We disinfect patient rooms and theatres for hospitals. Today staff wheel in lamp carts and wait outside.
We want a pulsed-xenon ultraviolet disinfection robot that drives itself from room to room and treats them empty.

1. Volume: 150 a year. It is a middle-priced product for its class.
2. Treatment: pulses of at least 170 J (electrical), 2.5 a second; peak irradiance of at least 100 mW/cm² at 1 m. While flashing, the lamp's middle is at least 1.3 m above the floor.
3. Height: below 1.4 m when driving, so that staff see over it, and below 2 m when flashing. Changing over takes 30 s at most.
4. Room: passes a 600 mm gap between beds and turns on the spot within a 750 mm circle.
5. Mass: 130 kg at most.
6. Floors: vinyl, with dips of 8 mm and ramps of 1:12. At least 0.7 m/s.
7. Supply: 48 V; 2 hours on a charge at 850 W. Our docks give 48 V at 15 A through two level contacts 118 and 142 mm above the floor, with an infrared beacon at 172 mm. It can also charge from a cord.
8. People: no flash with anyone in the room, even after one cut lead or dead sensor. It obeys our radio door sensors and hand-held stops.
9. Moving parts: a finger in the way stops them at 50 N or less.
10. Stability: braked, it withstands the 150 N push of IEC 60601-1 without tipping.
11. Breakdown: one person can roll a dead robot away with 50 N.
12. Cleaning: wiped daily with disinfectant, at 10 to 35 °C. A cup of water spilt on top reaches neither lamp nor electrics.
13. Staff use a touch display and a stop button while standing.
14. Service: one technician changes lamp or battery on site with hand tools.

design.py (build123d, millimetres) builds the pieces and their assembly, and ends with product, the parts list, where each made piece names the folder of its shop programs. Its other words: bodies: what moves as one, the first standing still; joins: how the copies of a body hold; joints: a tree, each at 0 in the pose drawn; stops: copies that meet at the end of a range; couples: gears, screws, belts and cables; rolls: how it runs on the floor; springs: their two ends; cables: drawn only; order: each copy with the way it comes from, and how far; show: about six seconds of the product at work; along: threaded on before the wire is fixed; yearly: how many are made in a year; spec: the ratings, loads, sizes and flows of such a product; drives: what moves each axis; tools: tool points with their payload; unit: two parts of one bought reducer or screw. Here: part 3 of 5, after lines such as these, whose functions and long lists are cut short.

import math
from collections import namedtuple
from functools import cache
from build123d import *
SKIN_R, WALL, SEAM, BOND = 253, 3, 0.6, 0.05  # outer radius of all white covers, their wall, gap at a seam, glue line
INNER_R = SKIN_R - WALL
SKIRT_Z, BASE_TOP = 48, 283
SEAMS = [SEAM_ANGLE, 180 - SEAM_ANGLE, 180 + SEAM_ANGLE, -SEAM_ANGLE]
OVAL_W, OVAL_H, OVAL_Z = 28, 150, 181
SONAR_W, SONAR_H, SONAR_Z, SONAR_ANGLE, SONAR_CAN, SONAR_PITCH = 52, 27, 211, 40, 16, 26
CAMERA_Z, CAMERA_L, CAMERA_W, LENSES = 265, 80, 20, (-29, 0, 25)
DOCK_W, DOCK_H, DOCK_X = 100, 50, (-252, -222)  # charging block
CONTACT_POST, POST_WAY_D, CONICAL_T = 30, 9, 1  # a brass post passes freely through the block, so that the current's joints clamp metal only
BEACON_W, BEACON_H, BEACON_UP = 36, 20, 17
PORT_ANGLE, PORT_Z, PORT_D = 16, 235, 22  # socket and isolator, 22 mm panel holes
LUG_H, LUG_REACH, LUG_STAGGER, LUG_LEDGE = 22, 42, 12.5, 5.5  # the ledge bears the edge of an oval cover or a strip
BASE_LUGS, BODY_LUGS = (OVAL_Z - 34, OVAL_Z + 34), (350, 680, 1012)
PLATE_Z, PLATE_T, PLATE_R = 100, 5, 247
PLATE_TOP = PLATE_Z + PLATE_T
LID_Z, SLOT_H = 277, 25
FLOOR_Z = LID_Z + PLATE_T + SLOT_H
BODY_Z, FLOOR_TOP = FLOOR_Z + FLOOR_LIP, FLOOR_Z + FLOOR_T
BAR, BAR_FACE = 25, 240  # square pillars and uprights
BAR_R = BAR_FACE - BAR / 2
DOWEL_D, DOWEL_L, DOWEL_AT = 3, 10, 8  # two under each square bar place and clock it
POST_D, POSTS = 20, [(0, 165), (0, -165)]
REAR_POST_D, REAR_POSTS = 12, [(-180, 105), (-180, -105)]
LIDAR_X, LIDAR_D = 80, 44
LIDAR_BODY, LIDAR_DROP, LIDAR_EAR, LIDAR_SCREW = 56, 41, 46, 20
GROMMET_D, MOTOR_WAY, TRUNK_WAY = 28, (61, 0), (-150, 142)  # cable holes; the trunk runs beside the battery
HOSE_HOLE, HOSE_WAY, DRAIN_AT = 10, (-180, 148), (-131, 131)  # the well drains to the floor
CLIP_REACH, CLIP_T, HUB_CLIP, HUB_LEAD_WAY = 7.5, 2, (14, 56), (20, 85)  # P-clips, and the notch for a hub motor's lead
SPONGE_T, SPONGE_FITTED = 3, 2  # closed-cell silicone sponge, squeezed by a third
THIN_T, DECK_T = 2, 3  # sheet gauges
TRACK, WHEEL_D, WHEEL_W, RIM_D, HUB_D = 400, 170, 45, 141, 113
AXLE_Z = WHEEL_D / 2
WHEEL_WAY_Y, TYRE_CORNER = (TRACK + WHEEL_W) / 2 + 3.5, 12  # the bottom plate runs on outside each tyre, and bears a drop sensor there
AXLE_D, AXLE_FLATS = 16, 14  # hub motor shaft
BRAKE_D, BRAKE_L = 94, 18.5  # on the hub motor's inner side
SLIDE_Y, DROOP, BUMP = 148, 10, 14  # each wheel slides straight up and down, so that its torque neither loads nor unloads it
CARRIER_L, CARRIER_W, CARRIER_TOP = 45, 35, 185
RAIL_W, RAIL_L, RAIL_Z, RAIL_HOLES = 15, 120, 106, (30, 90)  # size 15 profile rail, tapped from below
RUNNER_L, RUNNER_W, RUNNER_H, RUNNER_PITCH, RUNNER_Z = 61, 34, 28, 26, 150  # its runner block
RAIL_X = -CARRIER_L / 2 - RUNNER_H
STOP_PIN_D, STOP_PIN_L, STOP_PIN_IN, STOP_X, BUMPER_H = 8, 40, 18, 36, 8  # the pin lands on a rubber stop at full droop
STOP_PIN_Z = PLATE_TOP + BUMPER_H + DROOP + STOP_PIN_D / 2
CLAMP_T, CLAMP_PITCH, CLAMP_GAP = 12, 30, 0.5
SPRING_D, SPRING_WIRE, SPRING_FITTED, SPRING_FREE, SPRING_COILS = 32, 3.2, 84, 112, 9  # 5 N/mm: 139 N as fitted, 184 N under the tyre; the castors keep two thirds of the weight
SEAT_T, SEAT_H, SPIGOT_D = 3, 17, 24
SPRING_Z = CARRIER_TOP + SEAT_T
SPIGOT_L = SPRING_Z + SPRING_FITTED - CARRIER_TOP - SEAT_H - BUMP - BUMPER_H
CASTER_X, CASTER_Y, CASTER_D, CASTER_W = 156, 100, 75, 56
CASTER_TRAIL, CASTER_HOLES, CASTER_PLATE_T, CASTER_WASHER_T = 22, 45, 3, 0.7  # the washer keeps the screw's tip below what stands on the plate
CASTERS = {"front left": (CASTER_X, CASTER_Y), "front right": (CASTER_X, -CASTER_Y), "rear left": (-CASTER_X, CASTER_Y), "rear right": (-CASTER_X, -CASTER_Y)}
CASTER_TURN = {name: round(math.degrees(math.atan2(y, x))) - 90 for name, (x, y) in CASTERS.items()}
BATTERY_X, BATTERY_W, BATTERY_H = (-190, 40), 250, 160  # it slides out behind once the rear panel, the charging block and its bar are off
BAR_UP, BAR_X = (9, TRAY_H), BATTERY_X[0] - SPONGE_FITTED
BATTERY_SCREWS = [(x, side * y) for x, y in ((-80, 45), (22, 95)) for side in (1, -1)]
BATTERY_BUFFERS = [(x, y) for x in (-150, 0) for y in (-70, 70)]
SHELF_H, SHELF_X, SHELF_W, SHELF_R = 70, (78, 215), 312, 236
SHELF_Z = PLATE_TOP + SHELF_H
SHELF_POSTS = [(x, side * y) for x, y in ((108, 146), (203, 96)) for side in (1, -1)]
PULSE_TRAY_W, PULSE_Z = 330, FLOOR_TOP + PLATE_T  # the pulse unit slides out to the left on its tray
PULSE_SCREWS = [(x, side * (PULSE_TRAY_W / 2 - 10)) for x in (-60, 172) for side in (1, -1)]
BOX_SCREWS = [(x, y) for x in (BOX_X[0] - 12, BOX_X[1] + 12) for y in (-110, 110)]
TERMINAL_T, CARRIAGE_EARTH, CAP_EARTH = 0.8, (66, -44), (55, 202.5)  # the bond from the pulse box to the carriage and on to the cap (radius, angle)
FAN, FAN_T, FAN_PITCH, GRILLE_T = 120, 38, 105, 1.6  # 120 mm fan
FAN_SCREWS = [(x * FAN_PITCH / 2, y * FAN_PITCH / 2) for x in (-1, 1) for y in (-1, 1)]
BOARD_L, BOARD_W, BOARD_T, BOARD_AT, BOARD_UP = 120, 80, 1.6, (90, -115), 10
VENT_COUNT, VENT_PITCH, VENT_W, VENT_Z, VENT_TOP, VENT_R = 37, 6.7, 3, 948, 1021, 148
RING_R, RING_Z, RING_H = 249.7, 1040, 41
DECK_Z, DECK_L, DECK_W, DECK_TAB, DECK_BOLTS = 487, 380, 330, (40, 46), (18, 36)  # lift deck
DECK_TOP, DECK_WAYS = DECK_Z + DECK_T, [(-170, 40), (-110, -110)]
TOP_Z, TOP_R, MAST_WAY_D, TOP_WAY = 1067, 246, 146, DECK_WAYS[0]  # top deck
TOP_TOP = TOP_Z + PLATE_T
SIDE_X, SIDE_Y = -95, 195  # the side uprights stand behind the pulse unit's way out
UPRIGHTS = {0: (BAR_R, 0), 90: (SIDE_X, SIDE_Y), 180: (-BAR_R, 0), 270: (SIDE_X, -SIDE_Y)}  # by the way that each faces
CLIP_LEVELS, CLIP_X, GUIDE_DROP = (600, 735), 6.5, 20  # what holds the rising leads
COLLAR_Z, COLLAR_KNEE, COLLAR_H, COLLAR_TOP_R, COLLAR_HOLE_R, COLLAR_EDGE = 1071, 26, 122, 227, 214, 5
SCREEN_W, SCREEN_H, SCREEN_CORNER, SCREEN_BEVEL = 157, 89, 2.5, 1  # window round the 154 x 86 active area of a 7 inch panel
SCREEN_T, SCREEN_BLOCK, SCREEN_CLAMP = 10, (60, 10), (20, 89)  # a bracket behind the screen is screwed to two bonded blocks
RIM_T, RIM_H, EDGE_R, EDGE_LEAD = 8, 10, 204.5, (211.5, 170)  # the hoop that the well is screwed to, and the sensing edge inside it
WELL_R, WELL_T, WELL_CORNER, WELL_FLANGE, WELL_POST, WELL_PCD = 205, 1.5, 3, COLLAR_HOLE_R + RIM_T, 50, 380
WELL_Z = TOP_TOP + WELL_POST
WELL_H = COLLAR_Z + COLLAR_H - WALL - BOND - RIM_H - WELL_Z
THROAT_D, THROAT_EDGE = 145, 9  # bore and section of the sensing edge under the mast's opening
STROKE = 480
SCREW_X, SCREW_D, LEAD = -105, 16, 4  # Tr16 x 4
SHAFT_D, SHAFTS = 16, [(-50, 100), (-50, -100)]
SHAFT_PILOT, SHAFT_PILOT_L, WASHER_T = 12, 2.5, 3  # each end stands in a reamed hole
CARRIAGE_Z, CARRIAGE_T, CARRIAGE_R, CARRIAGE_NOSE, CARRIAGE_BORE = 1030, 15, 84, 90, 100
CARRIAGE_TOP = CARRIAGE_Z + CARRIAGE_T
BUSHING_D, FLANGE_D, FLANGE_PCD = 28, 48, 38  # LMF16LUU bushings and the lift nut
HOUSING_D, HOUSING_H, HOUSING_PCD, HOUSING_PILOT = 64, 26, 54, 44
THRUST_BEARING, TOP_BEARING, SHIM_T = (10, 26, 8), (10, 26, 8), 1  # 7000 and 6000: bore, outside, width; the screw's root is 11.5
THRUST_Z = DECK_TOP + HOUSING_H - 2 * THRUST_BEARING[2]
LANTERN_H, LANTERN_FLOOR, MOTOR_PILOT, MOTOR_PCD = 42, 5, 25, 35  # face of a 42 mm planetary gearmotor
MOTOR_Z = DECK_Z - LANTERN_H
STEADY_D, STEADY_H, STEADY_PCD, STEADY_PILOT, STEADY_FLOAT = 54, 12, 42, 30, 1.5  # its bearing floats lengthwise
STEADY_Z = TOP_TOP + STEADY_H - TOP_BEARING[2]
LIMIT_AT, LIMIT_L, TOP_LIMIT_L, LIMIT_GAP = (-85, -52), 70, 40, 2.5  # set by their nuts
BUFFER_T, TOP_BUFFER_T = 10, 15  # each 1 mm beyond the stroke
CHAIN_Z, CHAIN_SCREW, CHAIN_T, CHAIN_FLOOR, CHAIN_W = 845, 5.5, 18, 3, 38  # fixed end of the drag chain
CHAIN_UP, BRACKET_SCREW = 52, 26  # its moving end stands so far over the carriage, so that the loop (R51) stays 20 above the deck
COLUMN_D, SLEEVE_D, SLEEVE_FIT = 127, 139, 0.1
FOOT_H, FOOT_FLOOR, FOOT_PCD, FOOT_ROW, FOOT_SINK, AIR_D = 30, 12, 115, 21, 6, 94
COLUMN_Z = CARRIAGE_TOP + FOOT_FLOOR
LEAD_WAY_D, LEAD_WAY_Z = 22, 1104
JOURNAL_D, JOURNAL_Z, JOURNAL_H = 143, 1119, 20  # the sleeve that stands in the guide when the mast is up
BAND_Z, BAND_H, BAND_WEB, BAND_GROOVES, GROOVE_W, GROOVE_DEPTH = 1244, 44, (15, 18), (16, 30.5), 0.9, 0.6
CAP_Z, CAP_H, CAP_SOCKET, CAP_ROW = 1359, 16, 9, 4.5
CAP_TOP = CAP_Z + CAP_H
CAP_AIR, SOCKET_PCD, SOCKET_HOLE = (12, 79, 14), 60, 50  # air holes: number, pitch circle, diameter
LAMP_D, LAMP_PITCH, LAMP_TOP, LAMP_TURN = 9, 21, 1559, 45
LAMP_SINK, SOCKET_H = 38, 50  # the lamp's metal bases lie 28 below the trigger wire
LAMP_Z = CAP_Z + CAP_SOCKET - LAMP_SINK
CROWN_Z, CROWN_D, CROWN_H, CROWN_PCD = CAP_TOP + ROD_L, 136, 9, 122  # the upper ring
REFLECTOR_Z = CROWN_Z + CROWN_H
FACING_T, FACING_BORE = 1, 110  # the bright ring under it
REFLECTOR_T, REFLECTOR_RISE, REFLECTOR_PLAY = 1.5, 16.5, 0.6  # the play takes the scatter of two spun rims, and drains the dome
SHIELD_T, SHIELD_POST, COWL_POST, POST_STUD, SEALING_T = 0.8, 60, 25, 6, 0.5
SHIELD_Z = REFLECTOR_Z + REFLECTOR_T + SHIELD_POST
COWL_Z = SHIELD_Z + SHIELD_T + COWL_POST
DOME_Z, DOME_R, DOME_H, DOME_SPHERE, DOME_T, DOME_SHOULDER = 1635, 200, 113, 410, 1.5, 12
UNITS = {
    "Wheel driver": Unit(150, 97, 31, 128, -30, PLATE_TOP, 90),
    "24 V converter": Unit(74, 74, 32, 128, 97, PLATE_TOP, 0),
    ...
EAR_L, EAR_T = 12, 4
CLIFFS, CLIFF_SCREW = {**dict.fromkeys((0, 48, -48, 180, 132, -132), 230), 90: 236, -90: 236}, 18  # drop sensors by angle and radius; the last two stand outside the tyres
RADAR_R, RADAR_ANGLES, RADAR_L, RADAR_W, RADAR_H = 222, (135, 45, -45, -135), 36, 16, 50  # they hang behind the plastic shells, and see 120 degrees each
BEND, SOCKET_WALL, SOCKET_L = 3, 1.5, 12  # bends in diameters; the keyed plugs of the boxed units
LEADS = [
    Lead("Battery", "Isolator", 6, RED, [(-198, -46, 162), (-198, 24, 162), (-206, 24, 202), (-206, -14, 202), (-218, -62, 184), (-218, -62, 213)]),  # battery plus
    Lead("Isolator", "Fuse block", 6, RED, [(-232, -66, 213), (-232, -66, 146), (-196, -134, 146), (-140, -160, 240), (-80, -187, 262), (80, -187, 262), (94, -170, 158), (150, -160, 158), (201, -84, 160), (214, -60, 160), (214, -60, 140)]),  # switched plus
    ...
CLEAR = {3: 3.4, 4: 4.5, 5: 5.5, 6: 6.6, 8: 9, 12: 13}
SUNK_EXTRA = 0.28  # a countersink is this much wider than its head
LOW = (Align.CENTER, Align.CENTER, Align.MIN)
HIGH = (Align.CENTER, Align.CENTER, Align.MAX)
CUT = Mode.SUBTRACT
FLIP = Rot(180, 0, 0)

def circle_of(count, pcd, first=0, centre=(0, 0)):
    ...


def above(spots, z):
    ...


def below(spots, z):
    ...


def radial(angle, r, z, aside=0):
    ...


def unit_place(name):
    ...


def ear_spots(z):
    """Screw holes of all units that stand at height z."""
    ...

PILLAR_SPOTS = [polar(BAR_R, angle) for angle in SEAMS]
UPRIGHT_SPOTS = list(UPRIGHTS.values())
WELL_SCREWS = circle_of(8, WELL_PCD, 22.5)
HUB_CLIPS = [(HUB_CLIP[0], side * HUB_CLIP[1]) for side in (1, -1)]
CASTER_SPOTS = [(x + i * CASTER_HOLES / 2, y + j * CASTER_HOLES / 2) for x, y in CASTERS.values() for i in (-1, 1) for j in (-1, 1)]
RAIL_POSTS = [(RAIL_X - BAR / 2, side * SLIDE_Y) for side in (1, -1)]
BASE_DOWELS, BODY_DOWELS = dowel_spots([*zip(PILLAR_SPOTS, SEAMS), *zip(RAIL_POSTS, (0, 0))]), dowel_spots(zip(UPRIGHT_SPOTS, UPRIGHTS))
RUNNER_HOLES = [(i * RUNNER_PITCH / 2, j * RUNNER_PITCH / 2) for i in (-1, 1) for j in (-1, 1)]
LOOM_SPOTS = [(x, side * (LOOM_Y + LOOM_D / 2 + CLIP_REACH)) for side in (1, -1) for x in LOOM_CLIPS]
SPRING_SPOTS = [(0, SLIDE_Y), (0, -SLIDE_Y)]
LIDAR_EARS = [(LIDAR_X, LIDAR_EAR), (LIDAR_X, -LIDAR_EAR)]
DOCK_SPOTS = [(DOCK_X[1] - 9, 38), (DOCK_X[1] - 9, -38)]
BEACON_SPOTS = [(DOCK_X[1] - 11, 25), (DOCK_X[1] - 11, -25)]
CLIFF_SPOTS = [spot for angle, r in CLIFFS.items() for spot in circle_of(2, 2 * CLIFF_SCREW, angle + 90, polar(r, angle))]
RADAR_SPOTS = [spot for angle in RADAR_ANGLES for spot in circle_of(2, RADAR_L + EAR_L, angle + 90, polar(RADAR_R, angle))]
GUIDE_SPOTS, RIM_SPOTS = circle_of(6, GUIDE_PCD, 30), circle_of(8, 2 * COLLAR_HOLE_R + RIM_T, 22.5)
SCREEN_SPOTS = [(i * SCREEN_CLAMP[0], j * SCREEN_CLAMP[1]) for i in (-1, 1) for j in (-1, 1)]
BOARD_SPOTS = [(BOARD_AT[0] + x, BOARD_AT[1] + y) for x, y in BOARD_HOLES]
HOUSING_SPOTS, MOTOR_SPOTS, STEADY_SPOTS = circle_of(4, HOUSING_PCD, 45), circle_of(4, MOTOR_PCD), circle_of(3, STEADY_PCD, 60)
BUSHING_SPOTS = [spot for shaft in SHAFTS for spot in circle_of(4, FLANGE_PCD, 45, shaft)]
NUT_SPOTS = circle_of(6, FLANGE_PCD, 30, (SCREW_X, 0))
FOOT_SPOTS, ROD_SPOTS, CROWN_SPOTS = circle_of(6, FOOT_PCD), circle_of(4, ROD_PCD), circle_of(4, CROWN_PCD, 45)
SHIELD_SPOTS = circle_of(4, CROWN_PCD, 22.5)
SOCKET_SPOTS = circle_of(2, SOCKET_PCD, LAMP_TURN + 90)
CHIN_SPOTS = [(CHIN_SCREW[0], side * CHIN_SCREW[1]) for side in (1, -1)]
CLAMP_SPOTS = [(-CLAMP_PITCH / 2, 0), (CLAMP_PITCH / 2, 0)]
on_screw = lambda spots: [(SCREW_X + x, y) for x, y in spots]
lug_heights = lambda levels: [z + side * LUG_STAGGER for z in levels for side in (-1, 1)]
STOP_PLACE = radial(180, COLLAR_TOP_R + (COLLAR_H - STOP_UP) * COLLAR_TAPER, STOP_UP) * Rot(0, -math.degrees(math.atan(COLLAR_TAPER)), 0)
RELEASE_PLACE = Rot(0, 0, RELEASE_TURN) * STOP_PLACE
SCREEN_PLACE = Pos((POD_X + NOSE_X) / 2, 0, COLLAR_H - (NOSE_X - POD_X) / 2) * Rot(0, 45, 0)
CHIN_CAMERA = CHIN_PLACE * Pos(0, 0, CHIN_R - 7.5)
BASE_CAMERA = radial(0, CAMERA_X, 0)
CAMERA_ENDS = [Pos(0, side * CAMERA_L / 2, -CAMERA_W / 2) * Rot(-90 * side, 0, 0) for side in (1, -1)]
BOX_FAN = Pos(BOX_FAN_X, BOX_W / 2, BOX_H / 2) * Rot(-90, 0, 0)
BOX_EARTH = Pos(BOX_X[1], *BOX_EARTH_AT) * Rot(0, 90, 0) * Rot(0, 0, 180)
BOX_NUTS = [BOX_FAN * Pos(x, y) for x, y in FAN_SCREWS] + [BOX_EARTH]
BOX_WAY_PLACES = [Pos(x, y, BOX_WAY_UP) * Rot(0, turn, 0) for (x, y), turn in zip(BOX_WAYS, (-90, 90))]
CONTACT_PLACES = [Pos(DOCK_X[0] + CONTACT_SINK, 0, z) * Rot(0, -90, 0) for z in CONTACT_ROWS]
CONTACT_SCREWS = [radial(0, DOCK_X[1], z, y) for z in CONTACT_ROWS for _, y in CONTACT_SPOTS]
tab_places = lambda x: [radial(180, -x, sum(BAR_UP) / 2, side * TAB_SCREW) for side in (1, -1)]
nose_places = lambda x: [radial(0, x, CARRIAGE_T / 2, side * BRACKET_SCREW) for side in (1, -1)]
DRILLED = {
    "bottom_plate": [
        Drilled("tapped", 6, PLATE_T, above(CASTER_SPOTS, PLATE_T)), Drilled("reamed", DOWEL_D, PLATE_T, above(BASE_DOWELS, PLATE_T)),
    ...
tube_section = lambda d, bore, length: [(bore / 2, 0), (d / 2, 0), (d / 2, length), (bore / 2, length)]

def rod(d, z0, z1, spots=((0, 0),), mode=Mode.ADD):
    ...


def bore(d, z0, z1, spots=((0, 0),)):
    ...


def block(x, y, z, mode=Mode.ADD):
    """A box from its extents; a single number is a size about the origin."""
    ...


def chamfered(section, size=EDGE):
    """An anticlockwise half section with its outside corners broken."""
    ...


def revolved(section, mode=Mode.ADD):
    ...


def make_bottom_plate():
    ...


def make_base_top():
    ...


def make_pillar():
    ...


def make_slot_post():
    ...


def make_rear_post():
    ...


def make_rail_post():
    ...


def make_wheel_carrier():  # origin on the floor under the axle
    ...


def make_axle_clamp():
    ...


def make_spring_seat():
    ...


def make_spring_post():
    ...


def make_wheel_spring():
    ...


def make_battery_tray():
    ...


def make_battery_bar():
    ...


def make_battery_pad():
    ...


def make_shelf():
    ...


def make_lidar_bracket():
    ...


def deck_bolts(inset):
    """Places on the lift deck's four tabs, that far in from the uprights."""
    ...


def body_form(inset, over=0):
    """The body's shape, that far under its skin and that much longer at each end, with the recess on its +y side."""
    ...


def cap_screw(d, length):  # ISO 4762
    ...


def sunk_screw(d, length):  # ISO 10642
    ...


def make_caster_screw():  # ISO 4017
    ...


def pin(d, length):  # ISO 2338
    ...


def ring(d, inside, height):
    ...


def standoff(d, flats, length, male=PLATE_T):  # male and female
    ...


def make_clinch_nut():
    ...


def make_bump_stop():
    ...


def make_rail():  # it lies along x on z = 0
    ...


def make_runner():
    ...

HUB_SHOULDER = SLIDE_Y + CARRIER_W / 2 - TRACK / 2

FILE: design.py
def make_hub_stator():  # +z points outboard
    with BuildPart() as part:
        rod(AXLE_D, HUB_SHOULDER - CARRIER_W - 1, HUB_SHOULDER)
        block(AXLE_D, AXLE_FLATS, (HUB_SHOULDER - CARRIER_W - 1, HUB_SHOULDER), Mode.INTERSECT)
        revolved([(0, HUB_SHOULDER), (11, HUB_SHOULDER), (11, -23), (8.5, -23), (8.5, -11), (11, -11), (11, -3), (36, -3), (36, -11), (54, -11),
                  (54, 11), (36, 11), (36, 1), (11, 1), (11, 7), (8.5, 7), (8.5, 17), (0, 17)])
    return part.part


def make_hub_brake():  # it sits on the fixed shaft, and its springs press the lining on the rotor's side
    back = HUB_SHOULDER + 0.5
    with BuildPart() as part:
        revolved([(11, back), (BRAKE_D / 2, back), (BRAKE_D / 2, back + BRAKE_L), (24.5, back + BRAKE_L), (24.5, -23), (11, -23)])
        block((-BRAKE_D / 2 - 30, 2 - BRAKE_D / 2), 8, (back + 1, back + 5))  # lever that frees the wheel by hand
    return part.part


def make_hub_rotor():
    side, rim = WHEEL_W / 2, RIM_D / 2
    with BuildPart() as part:
        revolved([(12, -side), (24, -side), (24, -15), (BRAKE_D / 2 + 1, -15), (BRAKE_D / 2 + 1, -side), (rim, -side),
                  (rim, side), (rim - 3, side), (rim - 4, side - 3), (HUB_D / 2 + 3, side - 3), (HUB_D / 2 + 2, side - 1), (HUB_D / 2, side - 1), (HUB_D / 2, 15),
                  (54.6, 15), (54.6, -12), (17.5, -12), (17.5, -21), (12, -21)])
    return part.part


def make_hub_cover():
    with BuildPart() as part:
        revolved([(0, 18), (15, 18), (15, 17), (17.5, 17), (17.5, 7), (22, 7), (22, 15), (HUB_D / 2, 15), (HUB_D / 2, 20.5), (20, WHEEL_W / 2), (0, WHEEL_W / 2)])
    return part.part


def make_tyre():
    with BuildPart() as part:
        with BuildSketch(Plane.XZ) as section:
            Polygon(*[(r, z - WHEEL_W / 2) for r, z in tube_section(WHEEL_D, RIM_D, WHEEL_W)], align=None)
            fillet(section.vertices().group_by(Axis.X)[-1], TYRE_CORNER)
        revolve(axis=Axis.Z)
    return part.part


def make_caster_plate():  # origin on the floor under the swivel
    with BuildPart() as part:
        with BuildSketch(Plane.XY.offset(PLATE_Z)):
            RectangleRounded(CASTER_HOLES + 15, CASTER_HOLES + 15, 6)
            with GridLocations(CASTER_HOLES, CASTER_HOLES, 2, 2):
                Circle(3.25, mode=CUT)
        extrude(amount=-CASTER_PLATE_T)
        rod(40, 88, PLATE_Z - CASTER_PLATE_T)
        rod(10, 68, 88)
    return part.part


def make_caster_fork():
    r = CASTER_D / 2
    with BuildPart() as part:
        with BuildSketch(Plane.XZ):  # hood over both wheels
            with Locations((CASTER_TRAIL, r)):
                Circle(r + 4.5)
                Circle(r + 1.5, mode=CUT)
            Polygon((CASTER_TRAIL, r), (CASTER_TRAIL + 50, r + 50), (-40, r + 50), (-40, r + 20), align=None, mode=Mode.INTERSECT)
        extrude(amount=CASTER_W / 2, both=True)
        rod(36, 58, 88)
        with Locations(Pos(CASTER_TRAIL, 0, r) * Rot(90, 0, 0)):
            Cylinder(r + 1.5, CASTER_W + 2, mode=CUT)
            Cylinder(r - 3.5, 22)
        block((-16, CASTER_TRAIL + 10), 20, (r, r + 40))
        with Locations(Pos(CASTER_TRAIL, 0, r) * Rot(90, 0, 0)):
            Cylinder(4.05, CASTER_W, mode=CUT)
        bore(10.1, 67, 88)
    return part.part


def make_caster_wheels():
    with BuildPart() as part:
        with BuildSketch(Plane.XZ) as section:
            Polygon((0, 11.2), (12, 11.2), (14, 12), (CASTER_D / 2, 12), (CASTER_D / 2, CASTER_W / 2), (28, CASTER_W / 2), (26, CASTER_W / 2 - 1.5), (0, CASTER_W / 2), align=None)
            fillet(section.vertices().group_by(Axis.X)[-1], 7)
        revolve(axis=Axis.Z)
        mirror(about=Plane.XY)
        rod(8, -12, 12)
    return part.part


def make_battery():
    with BuildPart() as part:
        block(BATTERY_X, BATTERY_W, (0, BATTERY_H))
        fillet(part.edges(), 3)
        block((BATTERY_X[0] - 14, BATTERY_X[0]), (-80, -46), (43, 65))  # two-pole main plug
        block((BATTERY_X[0] - 14, BATTERY_X[0]), (46, 80), (80, 102))  # charge plug
        block((BATTERY_X[0] - 14, BATTERY_X[0]), (-108, -94), (110, 124))  # data plug
        block((BATTERY_X[0] - 14, BATTERY_X[0]), 70, (BATTERY_H - 40, BATTERY_H - 10))  # folding handle
        block((BATTERY_X[0] - 14, BATTERY_X[0]), 58, (BATTERY_H - 32, BATTERY_H - 10), CUT)
        for side in (1, -1):  # a grip in each side, at its centre of mass
            with Locations((sum(BATTERY_X) / 2, side * BATTERY_W / 2, BATTERY_H - 35)):
                Box(100, 36, 28, mode=CUT)
    return part.part


@cache
def boxed_unit(name, style):
    l, w, h = UNITS[name][:3]
    with BuildPart() as part:
        block(l, w, (0, h))
        if style == "fins":
            with Locations((0, 0, h)):
                with GridLocations(0, 8, 1, int(w / 8) - 2):
                    Box(l - 12, 4, 6, align=HIGH, mode=CUT)
        elif style == "can":
            fillet(part.edges().filter_by(Axis.Z), min(l, w) / 5)
        elif style == "coil":
            block(l - 14, w, (EAR_T, h), CUT)
            with Locations(Pos(0, 0, h - w / 2) * Rot(0, 90, 0)):
                Cylinder(w / 2 - 2, l - 14)
        elif style == "cone":
            revolved([(0, h - 6), (6, h - 8), (w / 2 - 3, h), (0, h)], CUT)
        else:
            chamfer(part.edges().group_by(Axis.Z)[-1], 2)
        block(l + 2 * EAR_L, min(w, 24) - 2, (0, EAR_T))
        bore(CLEAR[4], 0, EAR_T, circle_of(2, l + EAR_L))
        for lead in LEADS:
            for end, corners in ((lead.start, lead.corners), (lead.end, lead.corners[::-1])):
                if end == name:
                    with Locations(unit_place(name).inverse() * Plane(corners[0], z_dir=Vector(corners[1]) - Vector(corners[0])).location):
                        Cylinder(lead.d / 2 + SOCKET_WALL, SOCKET_L, align=HIGH)
    return part.part


def make_radar():  # looks along +x
    with BuildPart() as part:
        block(RADAR_W, RADAR_L, (0, RADAR_H))
        block(RADAR_W, RADAR_L + 2 * EAR_L, (0, EAR_T))
        bore(CLEAR[4], 0, EAR_T, circle_of(2, RADAR_L + EAR_L, 90))
        with Locations(*[radial(180, RADAR_W / 2, 14, side * 9) for side in (1, -1)]):  # the loop's way in and out
            Cylinder(3.5, 4, align=LOW)
    return part.part


def make_sensing_edge():
    with BuildPart() as part:
        with BuildSketch(Plane.XZ) as section:
            Polygon(*tube_section(2 * COLLAR_HOLE_R - 0.4, 2 * EDGE_R, RIM_H + BOND + WALL), align=None)
            fillet(section.vertices().group_by(Axis.Y)[-1].sort_by(Axis.X)[0], 3)
        revolve(axis=Axis.Z)
    return part.part


def make_throat_edge():  # the rising cap, band or sleeve presses a finger against its rounded nose
    with BuildPart() as part:
        with BuildSketch(Plane.XZ) as section:
            Polygon(*tube_section(THROAT_D + 2 * THROAT_EDGE, THROAT_D, THROAT_EDGE), align=None)
            fillet(section.vertices().group_by(Axis.Y)[0].sort_by(Axis.X)[0], 4)
        revolve(axis=Axis.Z)
    return part.part


def make_drain_nipple():
    with BuildPart() as part:
        revolved([(2.2, -24), (3, -24), (3, -10), (HOSE_HOLE / 2, -10), (HOSE_HOLE / 2, 0), (8, 0), (7, 1), (2.2, 1)])
    return part.part


def make_lidar():
    with BuildPart() as part:
        block(LIDAR_BODY, LIDAR_BODY, (0, LIDAR_DROP - 1))
        fillet(part.edges().filter_by(Axis.Z), 6)
        rod(LIDAR_D, LIDAR_DROP - 1, LIDAR_DROP + PLATE_T + SLOT_H - 2)
        bore(3, 0, 7, circle_of(4, 2 * LIDAR_SCREW, 45))
    return part.part


def make_sonar():  # looks along +z
    cans = [(0, -SONAR_PITCH / 2), (0, SONAR_PITCH / 2)]
    with BuildPart() as part:
        block(20, 45, (-13.6, -12))
        block(8, 14, (-18, -13.6))
        rod(SONAR_CAN, -12, 0, cans)
        bore(SONAR_CAN - 3, -0.8, 0, cans)
    return part.part


def make_depth_camera():  # looks along +z
    with BuildPart() as part:
        block(CAMERA_W, CAMERA_L, (-CAMERA_W, 0))
        rod(8, 0, 5.5, [(0, y) for y in LENSES])
        with Locations(*CAMERA_ENDS):
            Cylinder(1.5, 6, align=HIGH, mode=CUT)
    return part.part


def make_drop_sensor():
    with BuildPart() as part:
        block(18, 2 * CLIFF_SCREW + 12, (0, EAR_T))
        block(18, 24, (0, 16))
        bore(7, 14, 16, [(0, -6), (0, 6)])
        bore(CLEAR[4], 0, EAR_T, [(0, -CLIFF_SCREW), (0, CLIFF_SCREW)])
    return part.part


def make_dock_beacon():
    with BuildPart() as part:
        block((DOCK_X[1] - 20, DOCK_X[1] - 2), 62, (0, EAR_T))
        block((DOCK_X[1] - 20, DOCK_X[1] - 2), BEACON_W + 2, (0, BEACON_UP + BEACON_H / 2 + 2))
        with BuildSketch(Plane.YZ.offset(DOCK_X[0])):
            with Locations((0, BEACON_UP)):
                RectangleRounded(BEACON_W, BEACON_H, 3)
        extrude(amount=12)
        bore(CLEAR[4], 0, EAR_T, BEACON_SPOTS)
    return part.part


def make_charge_socket():
    with BuildPart() as part:
        revolved([(0, -24), (PORT_D / 2, -24), (PORT_D / 2, 0), (14, 0), (14, 3), (8, 3), (8, -8), (0, -8)])
    return part.part


def make_isolator():
    with BuildPart() as part:
        rod(44, -30, 0)
        rod(PORT_D, 0, 8)
        block(14, 4, (-6, 8), CUT)  # way for its key
    return part.part


def bulkhead_socket():
    with BuildPart() as part:
        revolved([(0, -20), (9, -20), (9, -8), (PORT_D / 2, -8), (PORT_D / 2, 0), (14, 0), (14, 3), (10, 3), (10, 14), (0, 14)])
    return part.part


def elbow_plug():  # it stands 48 off the wall, and its lead leaves along +x
    with BuildPart() as part:
        rod(27, 4, 20)
        rod(24, 20, 48)
        with Locations(radial(0, 0, 36)):
            Cylinder(9, 34, align=LOW)
        bore(20, 4, 14)
    return part.part


def make_stop_button():
    with BuildPart() as part:
        revolved([(0, -26), (PORT_D / 2, -26), (PORT_D / 2, 0), (15, 0), (15, 6), (9, 6), (9, 12), (20, 12), (20, 17), (14, 21), (0, 22)])
    return part.part


def make_release_button():
    with BuildPart() as part:
        revolved([(0, -26), (PORT_D / 2, -26), (PORT_D / 2, 0), (15, 0), (15, 5), (13, 7), (11, 7), (11, 5), (0, 5)])
    return part.part


def make_screen():  # looks along +z
    with BuildPart() as part:
        with BuildSketch():
            RectangleRounded(SCREEN_H - 0.6, SCREEN_W - 0.6, SCREEN_CORNER)
        extrude(amount=WALL - 1)
        block(SCREEN_H + 9, SCREEN_W + 10, (-2, 0))
        block(SCREEN_H, SCREEN_W + 4, (-SCREEN_T, -2))
    return part.part


def make_vent_filter():  # a foam pad that follows the shell
    with BuildPart() as part:
        add(body_form(WALL + BOND, 4))
        with BuildSketch(Plane.XZ):
            with Locations((0, VENT_TOP - BODY_Z - VENT_R)):
                Circle(VENT_R + 8)
            with Locations((0, VENT_Z - BODY_Z - 8)):
                Rectangle(VENT_COUNT * VENT_PITCH + 14, VENT_R, align=(Align.CENTER, Align.MIN), mode=Mode.INTERSECT)
        extrude(amount=-SKIN_R, mode=Mode.INTERSECT)
        add(body_form(WALL + 5, 8), mode=CUT)
        split(bisect_by=Plane.XZ.offset(-SIDE_Y), keep=Keep.BOTTOM)
        add(part.solids().sort_by(Axis.Y)[-1], mode=Mode.REPLACE)
    return part.part


def make_fan_frame():
    with BuildPart() as part:
        with BuildSketch():
            RectangleRounded(FAN, FAN, 6)
            Circle(FAN / 2 - 2, mode=CUT)
        extrude(amount=FAN_T)
        bore(4.4, 0, FAN_T, FAN_SCREWS)
        for sizes in ((FAN - 2, 5), (5, FAN - 2)):
            block(*sizes, (0, 3))
        rod(46, 0, 4)
        rod(36, 4, 28)
    return part.part


def make_fan_rotor():
    with BuildPart() as part:
        rod(46, 5, 33)
        with PolarLocations(38, 7):
            with Locations(Pos(0, 0, 19) * Rot(45, 0, 0)):
                Box(35, 30, 1.5)
        bore(36.2, 5, 28.1)
    return part.part


def make_fan_grille():
    with BuildPart() as part:
        with BuildSketch():
            for r in range(FAN // 2 - 3, 10, -7):
                Circle(r + GRILLE_T / 2)
                Circle(r - GRILLE_T / 2, mode=CUT)
            for turn in (45, -45):
                Rectangle(FAN_PITCH * math.sqrt(2), GRILLE_T, rotation=turn)
            with Locations(*FAN_SCREWS):
                Circle(4)
                Circle(CLEAR[4] / 2, mode=CUT)
        extrude(amount=GRILLE_T)
    return part.part


def make_lift_motor():
    with BuildPart() as part:
        revolved([(0, -120), (19, -120), (19, -105), (21, -105), (21, -42), (19, -42), (19, -40), (21, -40), (21, 0), (MOTOR_PILOT / 2 - 0.02, 0), (MOTOR_PILOT / 2 - 0.02, 2), (4.03, 2), (4.03, -12), (0, -12)])
        bore(4, -8, 0, MOTOR_SPOTS)
    return part.part


def make_motor_shaft():
    with BuildPart() as part:
        rod(8, -12, 20)
    return part.part


def make_coupling():
    with BuildPart() as part:
        revolved([(4, 0), (12.5, 0), (12.5, 10), (11.5, 10), (11.5, 20), (12.5, 20), (12.5, 30), (4, 30)])
    return part.part


def make_lead_screw():  # origin under its thrust bearings
    shoulder, top, r = 2 * THRUST_BEARING[2] + SHIM_T, STEADY_Z - THRUST_Z, TOP_BEARING[0] / 2
    clip = top + TOP_BEARING[2]
    with BuildPart() as part:
        revolved([(0, -29), (4, -29), (4, -14), (THRUST_BEARING[0] / 2, -14), (THRUST_BEARING[0] / 2, shoulder), (SCREW_D / 2, shoulder),
                  (SCREW_D / 2, top - 3), (5.7, top - 1), (5.7, top), (r, top),
                  (r, clip), (4, clip), (4, clip + 1.05), (r, clip + 1.05), (r, clip + 4), (0, clip + 4)])
    return part.part


@cache
def flanged_sleeve(flange, length, screw, count):
    """A ball bushing or the lift nut, which hangs under its flange."""
    with BuildPart() as part:
        rod(FLANGE_D, 0, flange)
        rod(BUSHING_D - 0.02, flange - length, 0)
        bore(SHAFT_D + 0.04, flange - length, flange)
        bore(CLEAR[screw], 0, flange, circle_of(count, FLANGE_PCD, 180 / count))
    return part.part


def make_guide_shaft():
    length, pilot = TOP_Z - DECK_TOP, SHAFT_PILOT / 2 - 0.01
    with BuildPart() as part:
        revolved(chamfered([(0, -SHAFT_PILOT_L), (pilot, -SHAFT_PILOT_L), (pilot, 0), (SHAFT_D / 2, 0), (SHAFT_D / 2, length), (pilot, length),
                            (pilot, length + SHAFT_PILOT_L), (0, length + SHAFT_PILOT_L)]))
        bore(6, -SHAFT_PILOT_L, 18)
        bore(6, length - 18, length + SHAFT_PILOT_L)
    return part.part


def limit_switch(length):  # senses along +z
    with BuildPart() as part:
        rod(12, -length, -6)
        rod(10.5, -6, 0)
    return part.part


def make_chain_end():  # its back lies on z = 0, and the chain leaves along +x
    with BuildPart() as part:
        block((-10, 18), CHAIN_W, (0, CHAIN_T))
        block((-10, 18), CHAIN_W - 5, (CHAIN_FLOOR, CHAIN_T - 2), CUT)
        block((-10, 6), CHAIN_W - 5, (CHAIN_FLOOR, CHAIN_T), CUT)
        bore(CLEAR[4], 0, CHAIN_FLOOR, [(0, -CHAIN_SCREW), (0, CHAIN_SCREW)])
    return part.part


LAMP_LEGS = [(-LAMP_PITCH / 2, 0), (LAMP_PITCH / 2, 0)]
LAMP_BEND = LAMP_TOP - LAMP_Z - (LAMP_PITCH + LAMP_D) / 2
LAMP_BASE = 30


def make_flash_lamp():
    with BuildPart() as part:
        rod(LAMP_D, LAMP_BASE, LAMP_BEND, LAMP_LEGS)
        with BuildSketch(Plane.XY.offset(LAMP_BEND)):
            with Locations(LAMP_LEGS[0]):
                Circle(LAMP_D / 2)
        revolve(axis=Axis((0, 0, LAMP_BEND), (0, 1, 0)), revolution_arc=180)
    return part.part


def make_lamp_base():
    with BuildPart() as part:
        rod(LAMP_D + 1, 0, LAMP_BASE)
    return part.part


def make_trigger_wire():
    turns = range(LAMP_BASE + 28, int(LAMP_BEND), 31)
    with BuildPart() as part:
        for z in turns:
            revolved([(r, z + h) for r, h in tube_section(LAMP_D + 1, LAMP_D, 0.5)])
        block((LAMP_D / 2 + 0.05, LAMP_D / 2 + 0.45), 0.5, (turns[0] + 0.25, turns[-1] + 0.25))
    return part.part


def make_lamp_socket():
    with BuildPart() as part:
        rod(56, -SOCKET_H, 0)
        with BuildSketch():
            SlotOverall(SOCKET_PCD + 12, 14, rotation=90)
        extrude(amount=-10)
        rod(SOCKET_HOLE - 0.6, 0, 15)  # keeps the lamp's bases and its trigger wire from the cap's metal
        bore(LAMP_D + 1, -LAMP_SINK, 15, LAMP_LEGS)
        bore(3.2, -SOCKET_H, 15, [(0, 21)])  # way of the trigger lead
        bore(4, -8, 0, circle_of(2, SOCKET_PCD, 90))
        bore(6, -SOCKET_H, 9 - SOCKET_H)
    return part.part


def make_trigger_coil():
    with BuildPart() as part:
        revolved(chamfered(tube_section(36, 0, 40), 2))
        rod(6, 40, 47)
    return part.part


@cache
def outer_ring(inside, outside, width):
    """A ball bearing's outer ring with its balls and shields, which lie under its faces."""
    a, b, c = inside / 2, outside / 2 - 2.2, outside / 2
    with BuildPart() as part:
        revolved([(a, 0.4), (b, 0.4), (b, 0), (c, 0), (c, width), (b, width), (b, width - 0.4), (a, width - 0.4)])
    return part.part


# ---- Where every copy stands
def level(z, turn=0):
    return Pos(0, 0, z) * Rot(0, 0, turn)


def lugs(seams, levels):
    return [level(z + side * LUG_STAGGER, angle) * Rot(90 + 90 * side, 0, 0) for angle in seams for z in levels for side in (-1, 1)]


SIDES = {"left": 1, "right": -1}
HUBS = [Pos(0, side * TRACK / 2, AXLE_Z) * Rot(-90 * side, 0, 0) for side in SIDES.values()]
RAILS = [radial(0, RAIL_X, z, side * SLIDE_Y) * Rot(0, 0, 180) for z in (RAIL_Z, RUNNER_Z) for side in SIDES.values()]
SWIVELS = [Pos(x, y) * Rot(0, 0, CASTER_TURN[name]) for name, (x, y) in CASTERS.items()]
FANS = [level(PULSE_Z) * BOX_FAN, level(CARRIAGE_Z) * FLIP]
CAMERAS = [level(CAMERA_Z) * BASE_CAMERA, level(COLLAR_Z) * CHIN_CAMERA]
CHAIN_ENDS = [radial(180, BAR / 2 - BAR_R, CHAIN_Z), radial(0, CARRIAGE_NOSE + DECK_T, CARRIAGE_Z + CHAIN_UP)]
BOX_PLUGS = [level(PULSE_Z) * at for at in BOX_WAY_PLACES]
EARTHS = [level(PULSE_Z) * BOX_EARTH, Pos(*CARRIAGE_EARTH, CARRIAGE_TOP), level(CAP_Z + CAP_SOCKET, CAP_EARTH[1]) * Pos(CAP_EARTH[0], 0) * Rot(0, 0, 150) * FLIP]
CONTACT_POSTS = [level(PLATE_TOP) * at * FLIP for at in CONTACT_PLACES]
CLIPS = below(HUB_CLIPS, PLATE_Z) + [Pos(BAR_R + CLIP_X, side * BAR / 2, z) * Rot(-90 * side, 0, 0) for side in (1, -1) for z in CLIP_LEVELS]
LOOMS = [Pos(x, y, LID_Z) * Rot(0, 0, math.copysign(90, y)) * FLIP for x, y in LOOM_SPOTS]
BATTERY_BAR = radial(180, -BAR_X, PLATE_TOP + sum(BAR_UP) / 2)
SCREEN_BACK = level(COLLAR_Z) * SCREEN_PLACE * Pos(0, 0, -WALL - BOND) * FLIP
SONARS = [-SONAR_ANGLE, 0, SONAR_ANGLE, 180]
LAMP = level(LAMP_Z, LAMP_TURN)
LIDAR_Z = LID_Z - THIN_T - LIDAR_DROP
DOCK_TOP, WELL_TOP = PLATE_TOP + DOCK_H, WELL_Z + WELL_H
GUARD_Z, GUIDE_Z = CAP_TOP + SPONGE_FITTED, CHAIN_Z - GUIDE_DROP
on_axis = lambda z: [Pos(SCREW_X, 0, z)]
holes_of = lambda piece, k, z: [level(z) * at for at in DRILLED[piece][k].places]
sunk = lambda places: [at * Pos(0, 0, -SUNK_EXTRA / 2) for at in places]

AT = {
    "Bottom plate": [level(PLATE_Z)],
    "Pillar": [Pos(*spot, PLATE_TOP) * Rot(0, 0, angle) for spot, angle in zip(PILLAR_SPOTS, SEAMS)],
    "Pillar screw": below(PILLAR_SPOTS + RAIL_POSTS, PLATE_Z),
    "Dowel": above(BASE_DOWELS, PLATE_TOP - DOWEL_L / 2) + above(BODY_DOWELS, FLOOR_TOP - DOWEL_L / 2),
    "Base top": [level(LID_Z)],
    "Base top screw": sunk(above(PILLAR_SPOTS + RAIL_POSTS + SPRING_SPOTS, LID_Z + PLATE_T)),
    "Slot post": above(POSTS, LID_Z + PLATE_T),
    "Rear post": above(REAR_POSTS, LID_Z + PLATE_T),
    "Post screw": sunk(below(POSTS + REAR_POSTS, LID_Z)),
    "Rail post": above(RAIL_POSTS, PLATE_TOP),
    "Rail": RAILS[:2],
    "Rail screw": [at * Pos(x, 0, -BAR) * FLIP for at in RAILS[:2] for x in RAIL_HOLES],
    "Runner": RAILS[2:],
    "Wheel carrier": above(SPRING_SPOTS, 0),
    "Runner screw": [at * Pos(x, y, RUNNER_H + CARRIER_L) for at in RAILS[2:] for x, y in RUNNER_HOLES],
    "Stop pin": [radial(0, CARRIER_L / 2 - STOP_PIN_IN, STOP_PIN_Z, y) for _, y in SPRING_SPOTS],
    "Droop stop": below([(STOP_X, y) for _, y in SPRING_SPOTS], PLATE_TOP),
    "Axle clamp": below([(0, side * SLIDE_Y) for side in SIDES.values()], AXLE_Z - AXLE_FLATS / 2),
    "Clamp screw": below([(x, side * SLIDE_Y) for side in SIDES.values() for x, _ in CLAMP_SPOTS], AXLE_Z - AXLE_FLATS / 2 - CLAMP_T),
    "Spring seat": above(SPRING_SPOTS, CARRIER_TOP),
    "Seat screw": sunk(above(SPRING_SPOTS, CARRIER_TOP + SEAT_H)),
    "Wheel spring": above(SPRING_SPOTS, SPRING_Z),
    "Spring post": above(SPRING_SPOTS, SPRING_Z + SPRING_FITTED),
    "Bump stop": above(SPRING_SPOTS, SPRING_Z + SPRING_FITTED - SPIGOT_L),
    "Hub stator": HUBS, "Hub rotor": HUBS, "Hub cover": HUBS, "Tyre": HUBS,
    "Hub bearing": [at * Pos(0, 0, z) for at in HUBS for z in (-21, 7)],
    "Hub brake": HUBS,
    "Caster plate": above(CASTERS.values(), 0),
    "Caster fork": SWIVELS,
    "Caster wheels": [at * Pos(CASTER_TRAIL, 0, CASTER_D / 2) * Rot(90, 0, 0) for at in SWIVELS],
    "Caster washer": below(CASTER_SPOTS, PLATE_Z - CASTER_PLATE_T),
    "Caster screw": below(CASTER_SPOTS, PLATE_Z - CASTER_PLATE_T - CASTER_WASHER_T),
    "Battery tray": [level(PLATE_TOP)],
    "Battery tray screw": sunk(above(BATTERY_SCREWS, PLATE_TOP + DECK_T)),
    "Battery": [level(PLATE_TOP + DECK_T)],
    "Battery bar": [BATTERY_BAR],
    "Battery pad": [BATTERY_BAR * FLIP],
    "Bar screw": [level(PLATE_TOP) * at for at in tab_places(BAR_X - DECK_T)],

    "Battery buffer": above(BATTERY_BUFFERS, LID_Z),
    "Shelf post": above(SHELF_POSTS, PLATE_TOP),
    "Shelf": [level(SHELF_Z)],
    "Shelf screw": above(SHELF_POSTS, SHELF_Z + THIN_T),
    **{name: [unit_place(name)] for name in UNITS},
    "Radar": [level(TOP_Z, angle) * Pos(RADAR_R, 0) * FLIP for angle in RADAR_ANGLES],
    "Radar screw": below(RADAR_SPOTS, TOP_Z - EAR_T),
    "Unit screw": [at for z in (PLATE_TOP, SHELF_Z + THIN_T, PULSE_Z, TOP_TOP) for at in above(ear_spots(z), z + EAR_T)],
    "Relay screw": above(ear_spots(DECK_TOP), DECK_TOP + EAR_T),
    "Clinch nut": below(ear_spots(SHELF_Z + THIN_T), SHELF_Z) + below(ear_spots(DECK_TOP), DECK_Z) + [level(PULSE_Z) * at * Pos(0, 0, -THIN_T) * FLIP for at in BOX_NUTS],
    "Lidar bracket": [Pos(LIDAR_X, 0, LIDAR_Z)],
    "Lidar": [Pos(LIDAR_X, 0, LIDAR_Z + THIN_T)],
    "Lidar screw": below(circle_of(4, 2 * LIDAR_SCREW, 45, (LIDAR_X, 0)), LIDAR_Z),
    "Bracket screw": below(LIDAR_EARS, LID_Z - THIN_T),
    "Drop sensor": [level(PLATE_Z, angle) * Pos(r, 0) * FLIP for angle, r in CLIFFS.items()],
    "Drop sensor screw": below(CLIFF_SPOTS, PLATE_Z - EAR_T),
    "Charging block": [level(PLATE_TOP)],
    "Block screw": below(DOCK_SPOTS, PLATE_Z),
    "Charging contact": [level(PLATE_TOP) * at for at in CONTACT_PLACES],
    "Contact screw": [level(PLATE_TOP) * at for at in CONTACT_SCREWS],
    "Contact post": CONTACT_POSTS,
    "Contact terminal": [at * level(CONTACT_POST, -90) for at in CONTACT_POSTS],
    "Terminal washer": [at * level(CONTACT_POST + TERMINAL_T) for at in CONTACT_POSTS],
    "Terminal screw": [at * level(CONTACT_POST + TERMINAL_T + CONICAL_T) for at in CONTACT_POSTS],
    "Dock beacon": [level(DOCK_TOP)],
    "Beacon screw": above(BEACON_SPOTS, DOCK_TOP + EAR_T),
    "Grommet": [Pos(*MOTOR_WAY, PLATE_TOP), Pos(*TRUNK_WAY, LID_Z) * FLIP, Pos(*TOP_WAY, TOP_TOP)],
    "Deck grommet": above(DECK_WAYS, DECK_TOP) + above([TOP_WAY], GUIDE_Z + DECK_T),
    "Floor grommet": above([TRUNK_WAY], FLOOR_TOP),
    "Blanking plug": on_axis(FLOOR_TOP),
    "Cable clip": CLIPS[2:4],
    "Bundle clip": CLIPS[:2] + CLIPS[4:],
    "Loom clip": LOOMS,
    "Clip screw": [at * Pos(0, 0, CLIP_T) for at in CLIPS + LOOMS],
    "Cable guide": [level(GUIDE_Z)],
    "Guide screw": [radial(0, BAR / 2 - BAR_R + DECK_T, CHAIN_Z, y) for y in (-CHAIN_SCREW, CHAIN_SCREW)],
    "Earth terminal": EARTHS,
    "Earth screw": [at * Pos(0, 0, TERMINAL_T) for at in EARTHS],
    "Front panel": [level(SKIRT_Z)],
    "Side panel": [level(SKIRT_Z, 90), level(SKIRT_Z, 270)],
    "Rear panel": [level(SKIRT_Z, 180)],
    "End skirt": [level(SKIRT_Z), level(SKIRT_Z, 180)],
    "Side skirt": [level(SKIRT_Z, 90), level(SKIRT_Z, 270)],
    "Oval cover": [level(OVAL_Z, angle) for angle in SEAMS],
    "Lug": lugs(SEAMS, BASE_LUGS) + lugs((0, 180), BODY_LUGS),
    "Lug screw": [radial(angle, BAR_FACE + WALL, z) for seams, levels in ((SEAMS, BASE_LUGS), ((0, 180), BODY_LUGS)) for angle in seams for z in lug_heights(levels)],
    "Magnet": [radial(angle, INNER_R - 3, z) for seams, levels in ((SEAMS, BASE_LUGS), ((0, 180), BODY_LUGS)) for angle in seams for z in lug_heights(levels)],
    "Sonar bezel": [level(SONAR_Z, angle) for angle in SONARS],
    "Sonar": [radial(angle, SKIN_R - 1.5, SONAR_Z) for angle in SONARS],
    "Sensor inset": [level(CAMERA_Z)],
    "Depth camera": CAMERAS,
    "Camera screw": [at * end * Pos(0, 0, 4) for at in CAMERAS for end in CAMERA_ENDS],
    "Charge socket": [radial(180 - PORT_ANGLE, SKIN_R, PORT_Z)],
    "Isolator": [radial(180 + PORT_ANGLE, INNER_R - 1, PORT_Z)],
    "Stop button": [level(COLLAR_Z) * STOP_PLACE],
    "Release button": [level(COLLAR_Z) * RELEASE_PLACE],
    "Panel nut": [radial(180 - PORT_ANGLE, INNER_R - 0.37, PORT_Z) * FLIP, radial(180 + PORT_ANGLE, SKIN_R, PORT_Z),
                  *[level(COLLAR_Z) * at * Pos(0, 0, -WALL - 0.38) * FLIP for at in (STOP_PLACE, RELEASE_PLACE)],
                  *[at * Pos(0, 0, -THIN_T) * FLIP for at in BOX_PLUGS]],
    "Body floor": [level(FLOOR_Z)],
    "Upright": [Pos(*spot) * level(FLOOR_TOP, angle) for angle, spot in UPRIGHTS.items()],
    "Floor screw": sunk(below(UPRIGHT_SPOTS, FLOOR_Z) + above(POSTS + REAR_POSTS, FLOOR_TOP)),
    "Pulse tray": [level(FLOOR_TOP)],
    "Tray screw": above(PULSE_SCREWS, PULSE_Z),
    "Pulse box": [level(PULSE_Z)],
    "Box screw": above(BOX_SCREWS, PULSE_Z + THIN_T),
    "Supply socket": BOX_PLUGS[:1], "Lamp outlet": BOX_PLUGS[1:],
    "Supply plug": [BOX_PLUGS[0] * Rot(0, 0, 180)], "Lamp plug": [BOX_PLUGS[1] * Rot(0, 0, -90)],
    "Fan frame": FANS, "Fan rotor": FANS,
    "Fan grille": [at * Pos(0, 0, FAN_T) for at in FANS],
    "Fan screw": [at * Pos(x, y, FAN_T + GRILLE_T) for at in FANS for x, y in FAN_SCREWS],
    "Lift deck": [level(DECK_Z)],
    "Deck screw": [level(DECK_Z) * at for at in deck_bolts(DECK_T)],
    "Board standoff": above(BOARD_SPOTS, DECK_Z),
    "IO board": [Pos(*BOARD_AT, DECK_Z + BOARD_UP)],
    "Board screw": above(BOARD_SPOTS, DECK_Z + BOARD_UP + BOARD_T),
    "Lift motor": on_axis(MOTOR_Z), "Lift motor shaft": on_axis(MOTOR_Z), "Motor lantern": on_axis(MOTOR_Z),
    "Motor screw": above(on_screw(MOTOR_SPOTS), MOTOR_Z + LANTERN_FLOOR),
    "Coupling": on_axis(MOTOR_Z + 8),
    "Thrust housing": on_axis(DECK_TOP),
    "Thrust bearing inner": on_axis(THRUST_Z) + on_axis(THRUST_Z + THRUST_BEARING[2]),
    "Thrust bearing outer": on_axis(THRUST_Z) + on_axis(THRUST_Z + THRUST_BEARING[2]),
    "Bearing cover": on_axis(DECK_TOP + HOUSING_H),
    "Housing screw": above(on_screw(HOUSING_SPOTS), DECK_TOP + HOUSING_H + DECK_T),
    "Lead screw": on_axis(THRUST_Z),
    "Screw washer": on_axis(THRUST_Z + 2 * THRUST_BEARING[2]),
    "Bearing nut": [Pos(SCREW_X, 0, THRUST_Z) * FLIP],
    "Lock nut": [at for under, over in ((DECK_Z, DECK_TOP), (TOP_Z, TOP_TOP)) for at in below([LIMIT_AT], under) + above([LIMIT_AT], over)],
    "Steady housing": on_axis(TOP_TOP),
    "Steady screw": above(on_screw(STEADY_SPOTS), TOP_TOP + STEADY_H),
    "Top bearing inner": on_axis(STEADY_Z), "Top bearing outer": on_axis(STEADY_Z),
    "Screw clip": on_axis(STEADY_Z + TOP_BEARING[2]),
    "Guide shaft": above(SHAFTS, DECK_TOP),
    "Shaft screw": below(SHAFTS, DECK_Z - WASHER_T) + above(SHAFTS, TOP_TOP + WASHER_T),
    "Shaft washer": below(SHAFTS, DECK_Z) + above(SHAFTS, TOP_TOP),
    "Lower buffer": above(SHAFTS, DECK_TOP), "Upper buffer": above(SHAFTS, TOP_Z - TOP_BUFFER_T),
    "Limit switch": [Pos(*LIMIT_AT, CARRIAGE_Z - STROKE - LIMIT_GAP)],
    "Top limit switch": [Pos(*LIMIT_AT, CARRIAGE_TOP + LIMIT_GAP) * FLIP],
    "Chain end": CHAIN_ENDS,
    "Chain screw": [CHAIN_ENDS[0] * Pos(0, y, CHAIN_FLOOR) for y in (-CHAIN_SCREW, CHAIN_SCREW)] + [level(CARRIAGE_Z) * at for at in nose_places(CARRIAGE_NOSE + DECK_T)],
    "Chain bracket": [Pos(CARRIAGE_NOSE, 0, CARRIAGE_Z)],
    "Chain end screw": [CHAIN_ENDS[1] * Pos(0, y, CHAIN_FLOOR) for y in (-CHAIN_SCREW, CHAIN_SCREW)],
    "Carriage": [level(CARRIAGE_Z)],
    "Ball bushing": above(SHAFTS, CARRIAGE_TOP),
    "Bushing screw": above(BUSHING_SPOTS, CARRIAGE_TOP + 6),
    "Lift nut": on_axis(CARRIAGE_TOP),
    "Nut screw": above(NUT_SPOTS, CARRIAGE_TOP + 12),
    "Column foot": [level(CARRIAGE_TOP)],
    "Foot screw": below(FOOT_SPOTS, CARRIAGE_Z + FOOT_SINK),
    "Column": [level(COLUMN_Z)],
    "Lead grommet": [radial(0, COLUMN_D / 2, LEAD_WAY_Z)],
    "Guide sleeve": [level(JOURNAL_Z)],
    "Sleeve screw": sunk(holes_of("guide_sleeve", 0, JOURNAL_Z)),
    "Band": [level(BAND_Z)],
    "Lamp tube": [level(BAND_Z + BAND_WEB[1])],
    "Column cap": [level(CAP_Z)],
    "Column screw": sunk(holes_of("column_foot", 1, CARRIAGE_TOP) + holes_of("band", 0, BAND_Z) + holes_of("column_cap", 0, CAP_Z)),
    "Lamp socket": [level(CAP_Z + CAP_SOCKET, LAMP_TURN)],
    "Socket screw": above(SOCKET_SPOTS, CAP_TOP),
    "Trigger coil": [level(CAP_Z + CAP_SOCKET - SOCKET_H - 40)],
    "Flash lamp": [LAMP],
    "Lamp base": [LAMP * Pos(*leg) for leg in LAMP_LEGS],
    "Trigger wire": [LAMP * Pos(*leg) * Rot(0, 0, 90) for leg in LAMP_LEGS],
    "Guard": [level(GUARD_Z)],
    "Guard cushion": [level(CAP_TOP), level(CROWN_Z - SPONGE_T)],
    "Guard rod": above(ROD_SPOTS, CAP_TOP),
    "Rod screw": sunk(below(ROD_SPOTS, CAP_Z + CAP_SOCKET) + above(ROD_SPOTS, REFLECTOR_Z)),
    "Upper ring": [level(CROWN_Z)],
    "Reflector": [level(REFLECTOR_Z)],
    "Reflector screw": above(CROWN_SPOTS, REFLECTOR_Z + REFLECTOR_T),  # their tips stand out under the ring
    "Ring facing": [level(CROWN_Z - FACING_T)],
    "Facing nut": below(CROWN_SPOTS, CROWN_Z - FACING_T),
    "Shield post": above(SHIELD_SPOTS, REFLECTOR_Z + REFLECTOR_T),
    "Drip shield": [level(SHIELD_Z)],
    "Cowl post": above(SHIELD_SPOTS, SHIELD_Z + SHIELD_T),
    "Cowl": [level(COWL_Z)],
    "Cowl washer": above(SHIELD_SPOTS, COWL_Z + SHIELD_T),
    "Cowl screw": above(SHIELD_SPOTS, COWL_Z + SHIELD_T + SEALING_T),
    "Dome": [level(DOME_Z)],
    "Dome screw": holes_of("dome", 0, DOME_Z),
    "Top deck": [level(TOP_Z)],
    "Top deck screw": above(UPRIGHT_SPOTS, TOP_TOP),
    "LED strip": [level(TOP_Z - 12)],
    "Well post": above(WELL_SCREWS, TOP_TOP),
    "Dome well": [level(WELL_Z)],
    "Well screw": above(WELL_SCREWS, WELL_Z + WELL_T),
    "Mast seal": [level(WELL_Z + WELL_T)],
    "Mast guide": [level(WELL_Z + WELL_T)],
    "Mast guide screw": below(GUIDE_SPOTS, WELL_Z),
    "Throat edge": [level(WELL_Z - THROAT_EDGE)],
    "Drain nipple": above([DRAIN_AT], WELL_Z + WELL_T),
    "Drain nut": below([DRAIN_AT], WELL_Z),
    "Collar hoop": [level(WELL_TOP)],
    "Hoop screw": below(RIM_SPOTS, WELL_TOP - WELL_T),
    "Sensing edge": [level(WELL_TOP)],
    "Collar": [level(COLLAR_Z)], "Pod chin": [level(COLLAR_Z)],
    "Pod block": above(CHIN_SPOTS, COLLAR_Z + WALL - 0.2),
    "Chin screw": sunk(below(CHIN_SPOTS, COLLAR_Z)),
    "Screen": [level(COLLAR_Z) * SCREEN_PLACE * Pos(0, 0, -WALL - BOND)],
    "Screen block": [SCREEN_BACK * Pos(0, side * SCREEN_CLAMP[1]) for side in (1, -1)],
    "Screen bracket": [SCREEN_BACK * Pos(0, 0, SCREEN_T)],
    "Screen screw": [SCREEN_BACK * Pos(x, y, SCREEN_T + THIN_T) for x, y in SCREEN_SPOTS],
    "Light ring": [level(RING_Z)],
    "Body shell": [level(BODY_Z), level(BODY_Z, 180)],
    "Vent filter": [level(BODY_Z), level(BODY_Z, 180)],
    "Seam strip": [level(BODY_Z + SEAM / 2, angle) * Pos(INNER_R + WALL / 2, 0) for angle in (0, 180)],
}


def copies(name, piece):
    return [at * piece for at in AT[name]]


if __name__ == "__main__":
    assembly = Compound(children=[
        *copies("Bottom plate", make_bottom_plate()),  # Bottom plate
        *copies("Pillar", make_pillar()),  # Pillar
        *copies("Pillar screw", cap_screw(8, 20)),  # Pillar screw
        *copies("Dowel", pin(DOWEL_D, DOWEL_L)),  # Dowel
        *copies("Base top", make_base_top()),  # Base top
        *copies("Base top screw", sunk_screw(6, 16)),  # Base top screw
        *copies("Slot post", make_slot_post()),  # Slot post
        *copies("Rear post", make_rear_post()),  # Rear post
        *copies("Post screw", sunk_screw(6, 16)),  # Post screw
        *copies("Rail post", make_rail_post()),  # Rail post
        *copies("Rail", make_rail()),  # Rail
        *copies("Rail screw", cap_screw(5, 30)),  # Rail screw
        *copies("Runner", make_runner()),  # Runner
        *copies("Wheel carrier", make_wheel_carrier()),  # Wheel carrier
        *copies("Runner screw", cap_screw(4, 50)),  # Runner screw
        *copies("Stop pin", pin(STOP_PIN_D, STOP_PIN_L)),  # Stop pin
        *copies("Droop stop", make_bump_stop()),  # Droop stop
        *copies("Axle clamp", make_axle_clamp()),  # Axle clamp
        *copies("Clamp screw", cap_screw(6, 25)),  # Clamp screw
        *copies("Spring seat", make_spring_seat()),  # Spring seat
        *copies("Seat screw", sunk_screw(6, 25)),  # Seat screw
        *copies("Wheel spring", make_wheel_spring()),  # Wheel spring
        *copies("Spring post", make_spring_post()),  # Spring post
        *copies("Bump stop", make_bump_stop()),  # Bump stop
        *copies("Hub stator", make_hub_stator()),  # Hub stator
        *copies("Hub rotor", make_hub_rotor()),  # Hub rotor
        *copies("Hub cover", make_hub_cover()),  # Hub cover
        *copies("Tyre", make_tyre()),  # Tyre
        *copies("Hub bearing", ring(35, 17.04, 10)),  # Hub bearing
        *copies("Hub brake", make_hub_brake()),  # Hub brake
        *copies("Caster plate", make_caster_plate()),  # Caster plate
        *copies("Caster fork", make_caster_fork()),  # Caster fork
        *copies("Caster wheels", make_caster_wheels()),  # Caster wheels
        *copies("Caster washer", ring(10, 6.4, CASTER_WASHER_T)),  # Caster washer
        *copies("Caster screw", make_caster_screw()),  # Caster screw
        *copies("Battery tray", make_battery_tray()),  # Battery tray
        *copies("Battery tray screw", sunk_screw(4, 8)),  # Battery tray screw
        *copies("Battery", make_battery()),  # Battery
        *copies("Battery bar", make_battery_bar()),  # Battery bar
        *copies("Battery pad", make_battery_pad()),  # Battery pad
        *copies("Bar screw", cap_screw(5, 8)),  # Bar screw
        *copies("Battery buffer", make_bump_stop()),  # Battery buffer
        *copies("Shelf post", standoff(5, 8, SHELF_H)),  # Shelf post
        *copies("Shelf", make_shelf()),  # Shelf
        *copies("Shelf screw", cap_screw(5, 10)),  # Shelf screw
        *copies("Wheel driver", boxed_unit("Wheel driver", "fins")),  # Wheel driver
        *copies("24 V converter", boxed_unit("24 V converter", "fins")),  # 24 V converter
        *copies("Contactor", boxed_unit("Contactor", "can")),  # Contactor
        *copies("Fuse block", boxed_unit("Fuse block", "box")),  # Fuse block
        *copies("Computer", boxed_unit("Computer", "fins")),  # Computer
        *copies("12 V converter", boxed_unit("12 V converter", "fins")),  # 12 V converter
        *copies("Capacitor charger", boxed_unit("Capacitor charger", "fins")),  # Capacitor charger
        *copies("Pulse capacitor", boxed_unit("Pulse capacitor", "can")),  # Pulse capacitor
        *copies("Pulse inductor", boxed_unit("Pulse inductor", "coil")),  # Pulse inductor
        *copies("Dump relay", boxed_unit("Dump relay", "box")),  # Dump relay
        *copies("Safety relay", boxed_unit("Safety relay", "box")),  # Safety relay
        *copies("Speaker", boxed_unit("Speaker", "cone")),  # Speaker
        *copies("Radar", make_radar()),  # Radar
        *copies("Radar screw", cap_screw(4, 8)),  # Radar screw
        *copies("Remote stop", boxed_unit("Remote stop", "box")),  # Remote stop
        *copies("Charge relay", boxed_unit("Charge relay", "box")),  # Charge relay
        *copies("Brake reserve", boxed_unit("Brake reserve", "box")),  # Brake reserve
        *copies("Unit screw", cap_screw(4, 8)),  # Unit screw
        *copies("Relay screw", cap_screw(4, 10)),  # Relay screw
        *copies("Clinch nut", make_clinch_nut()),  # Clinch nut
        *copies("Lidar bracket", make_lidar_bracket()),  # Lidar bracket
        *copies("Lidar", make_lidar()),  # Lidar
        *copies("Lidar screw", cap_screw(3, 8)),  # Lidar screw
        *copies("Bracket screw", cap_screw(4, 6)),  # Bracket screw
        *copies("Drop sensor", make_drop_sensor()),  # Drop sensor
        *copies("Drop sensor screw", cap_screw(4, 8)),  # Drop sensor screw
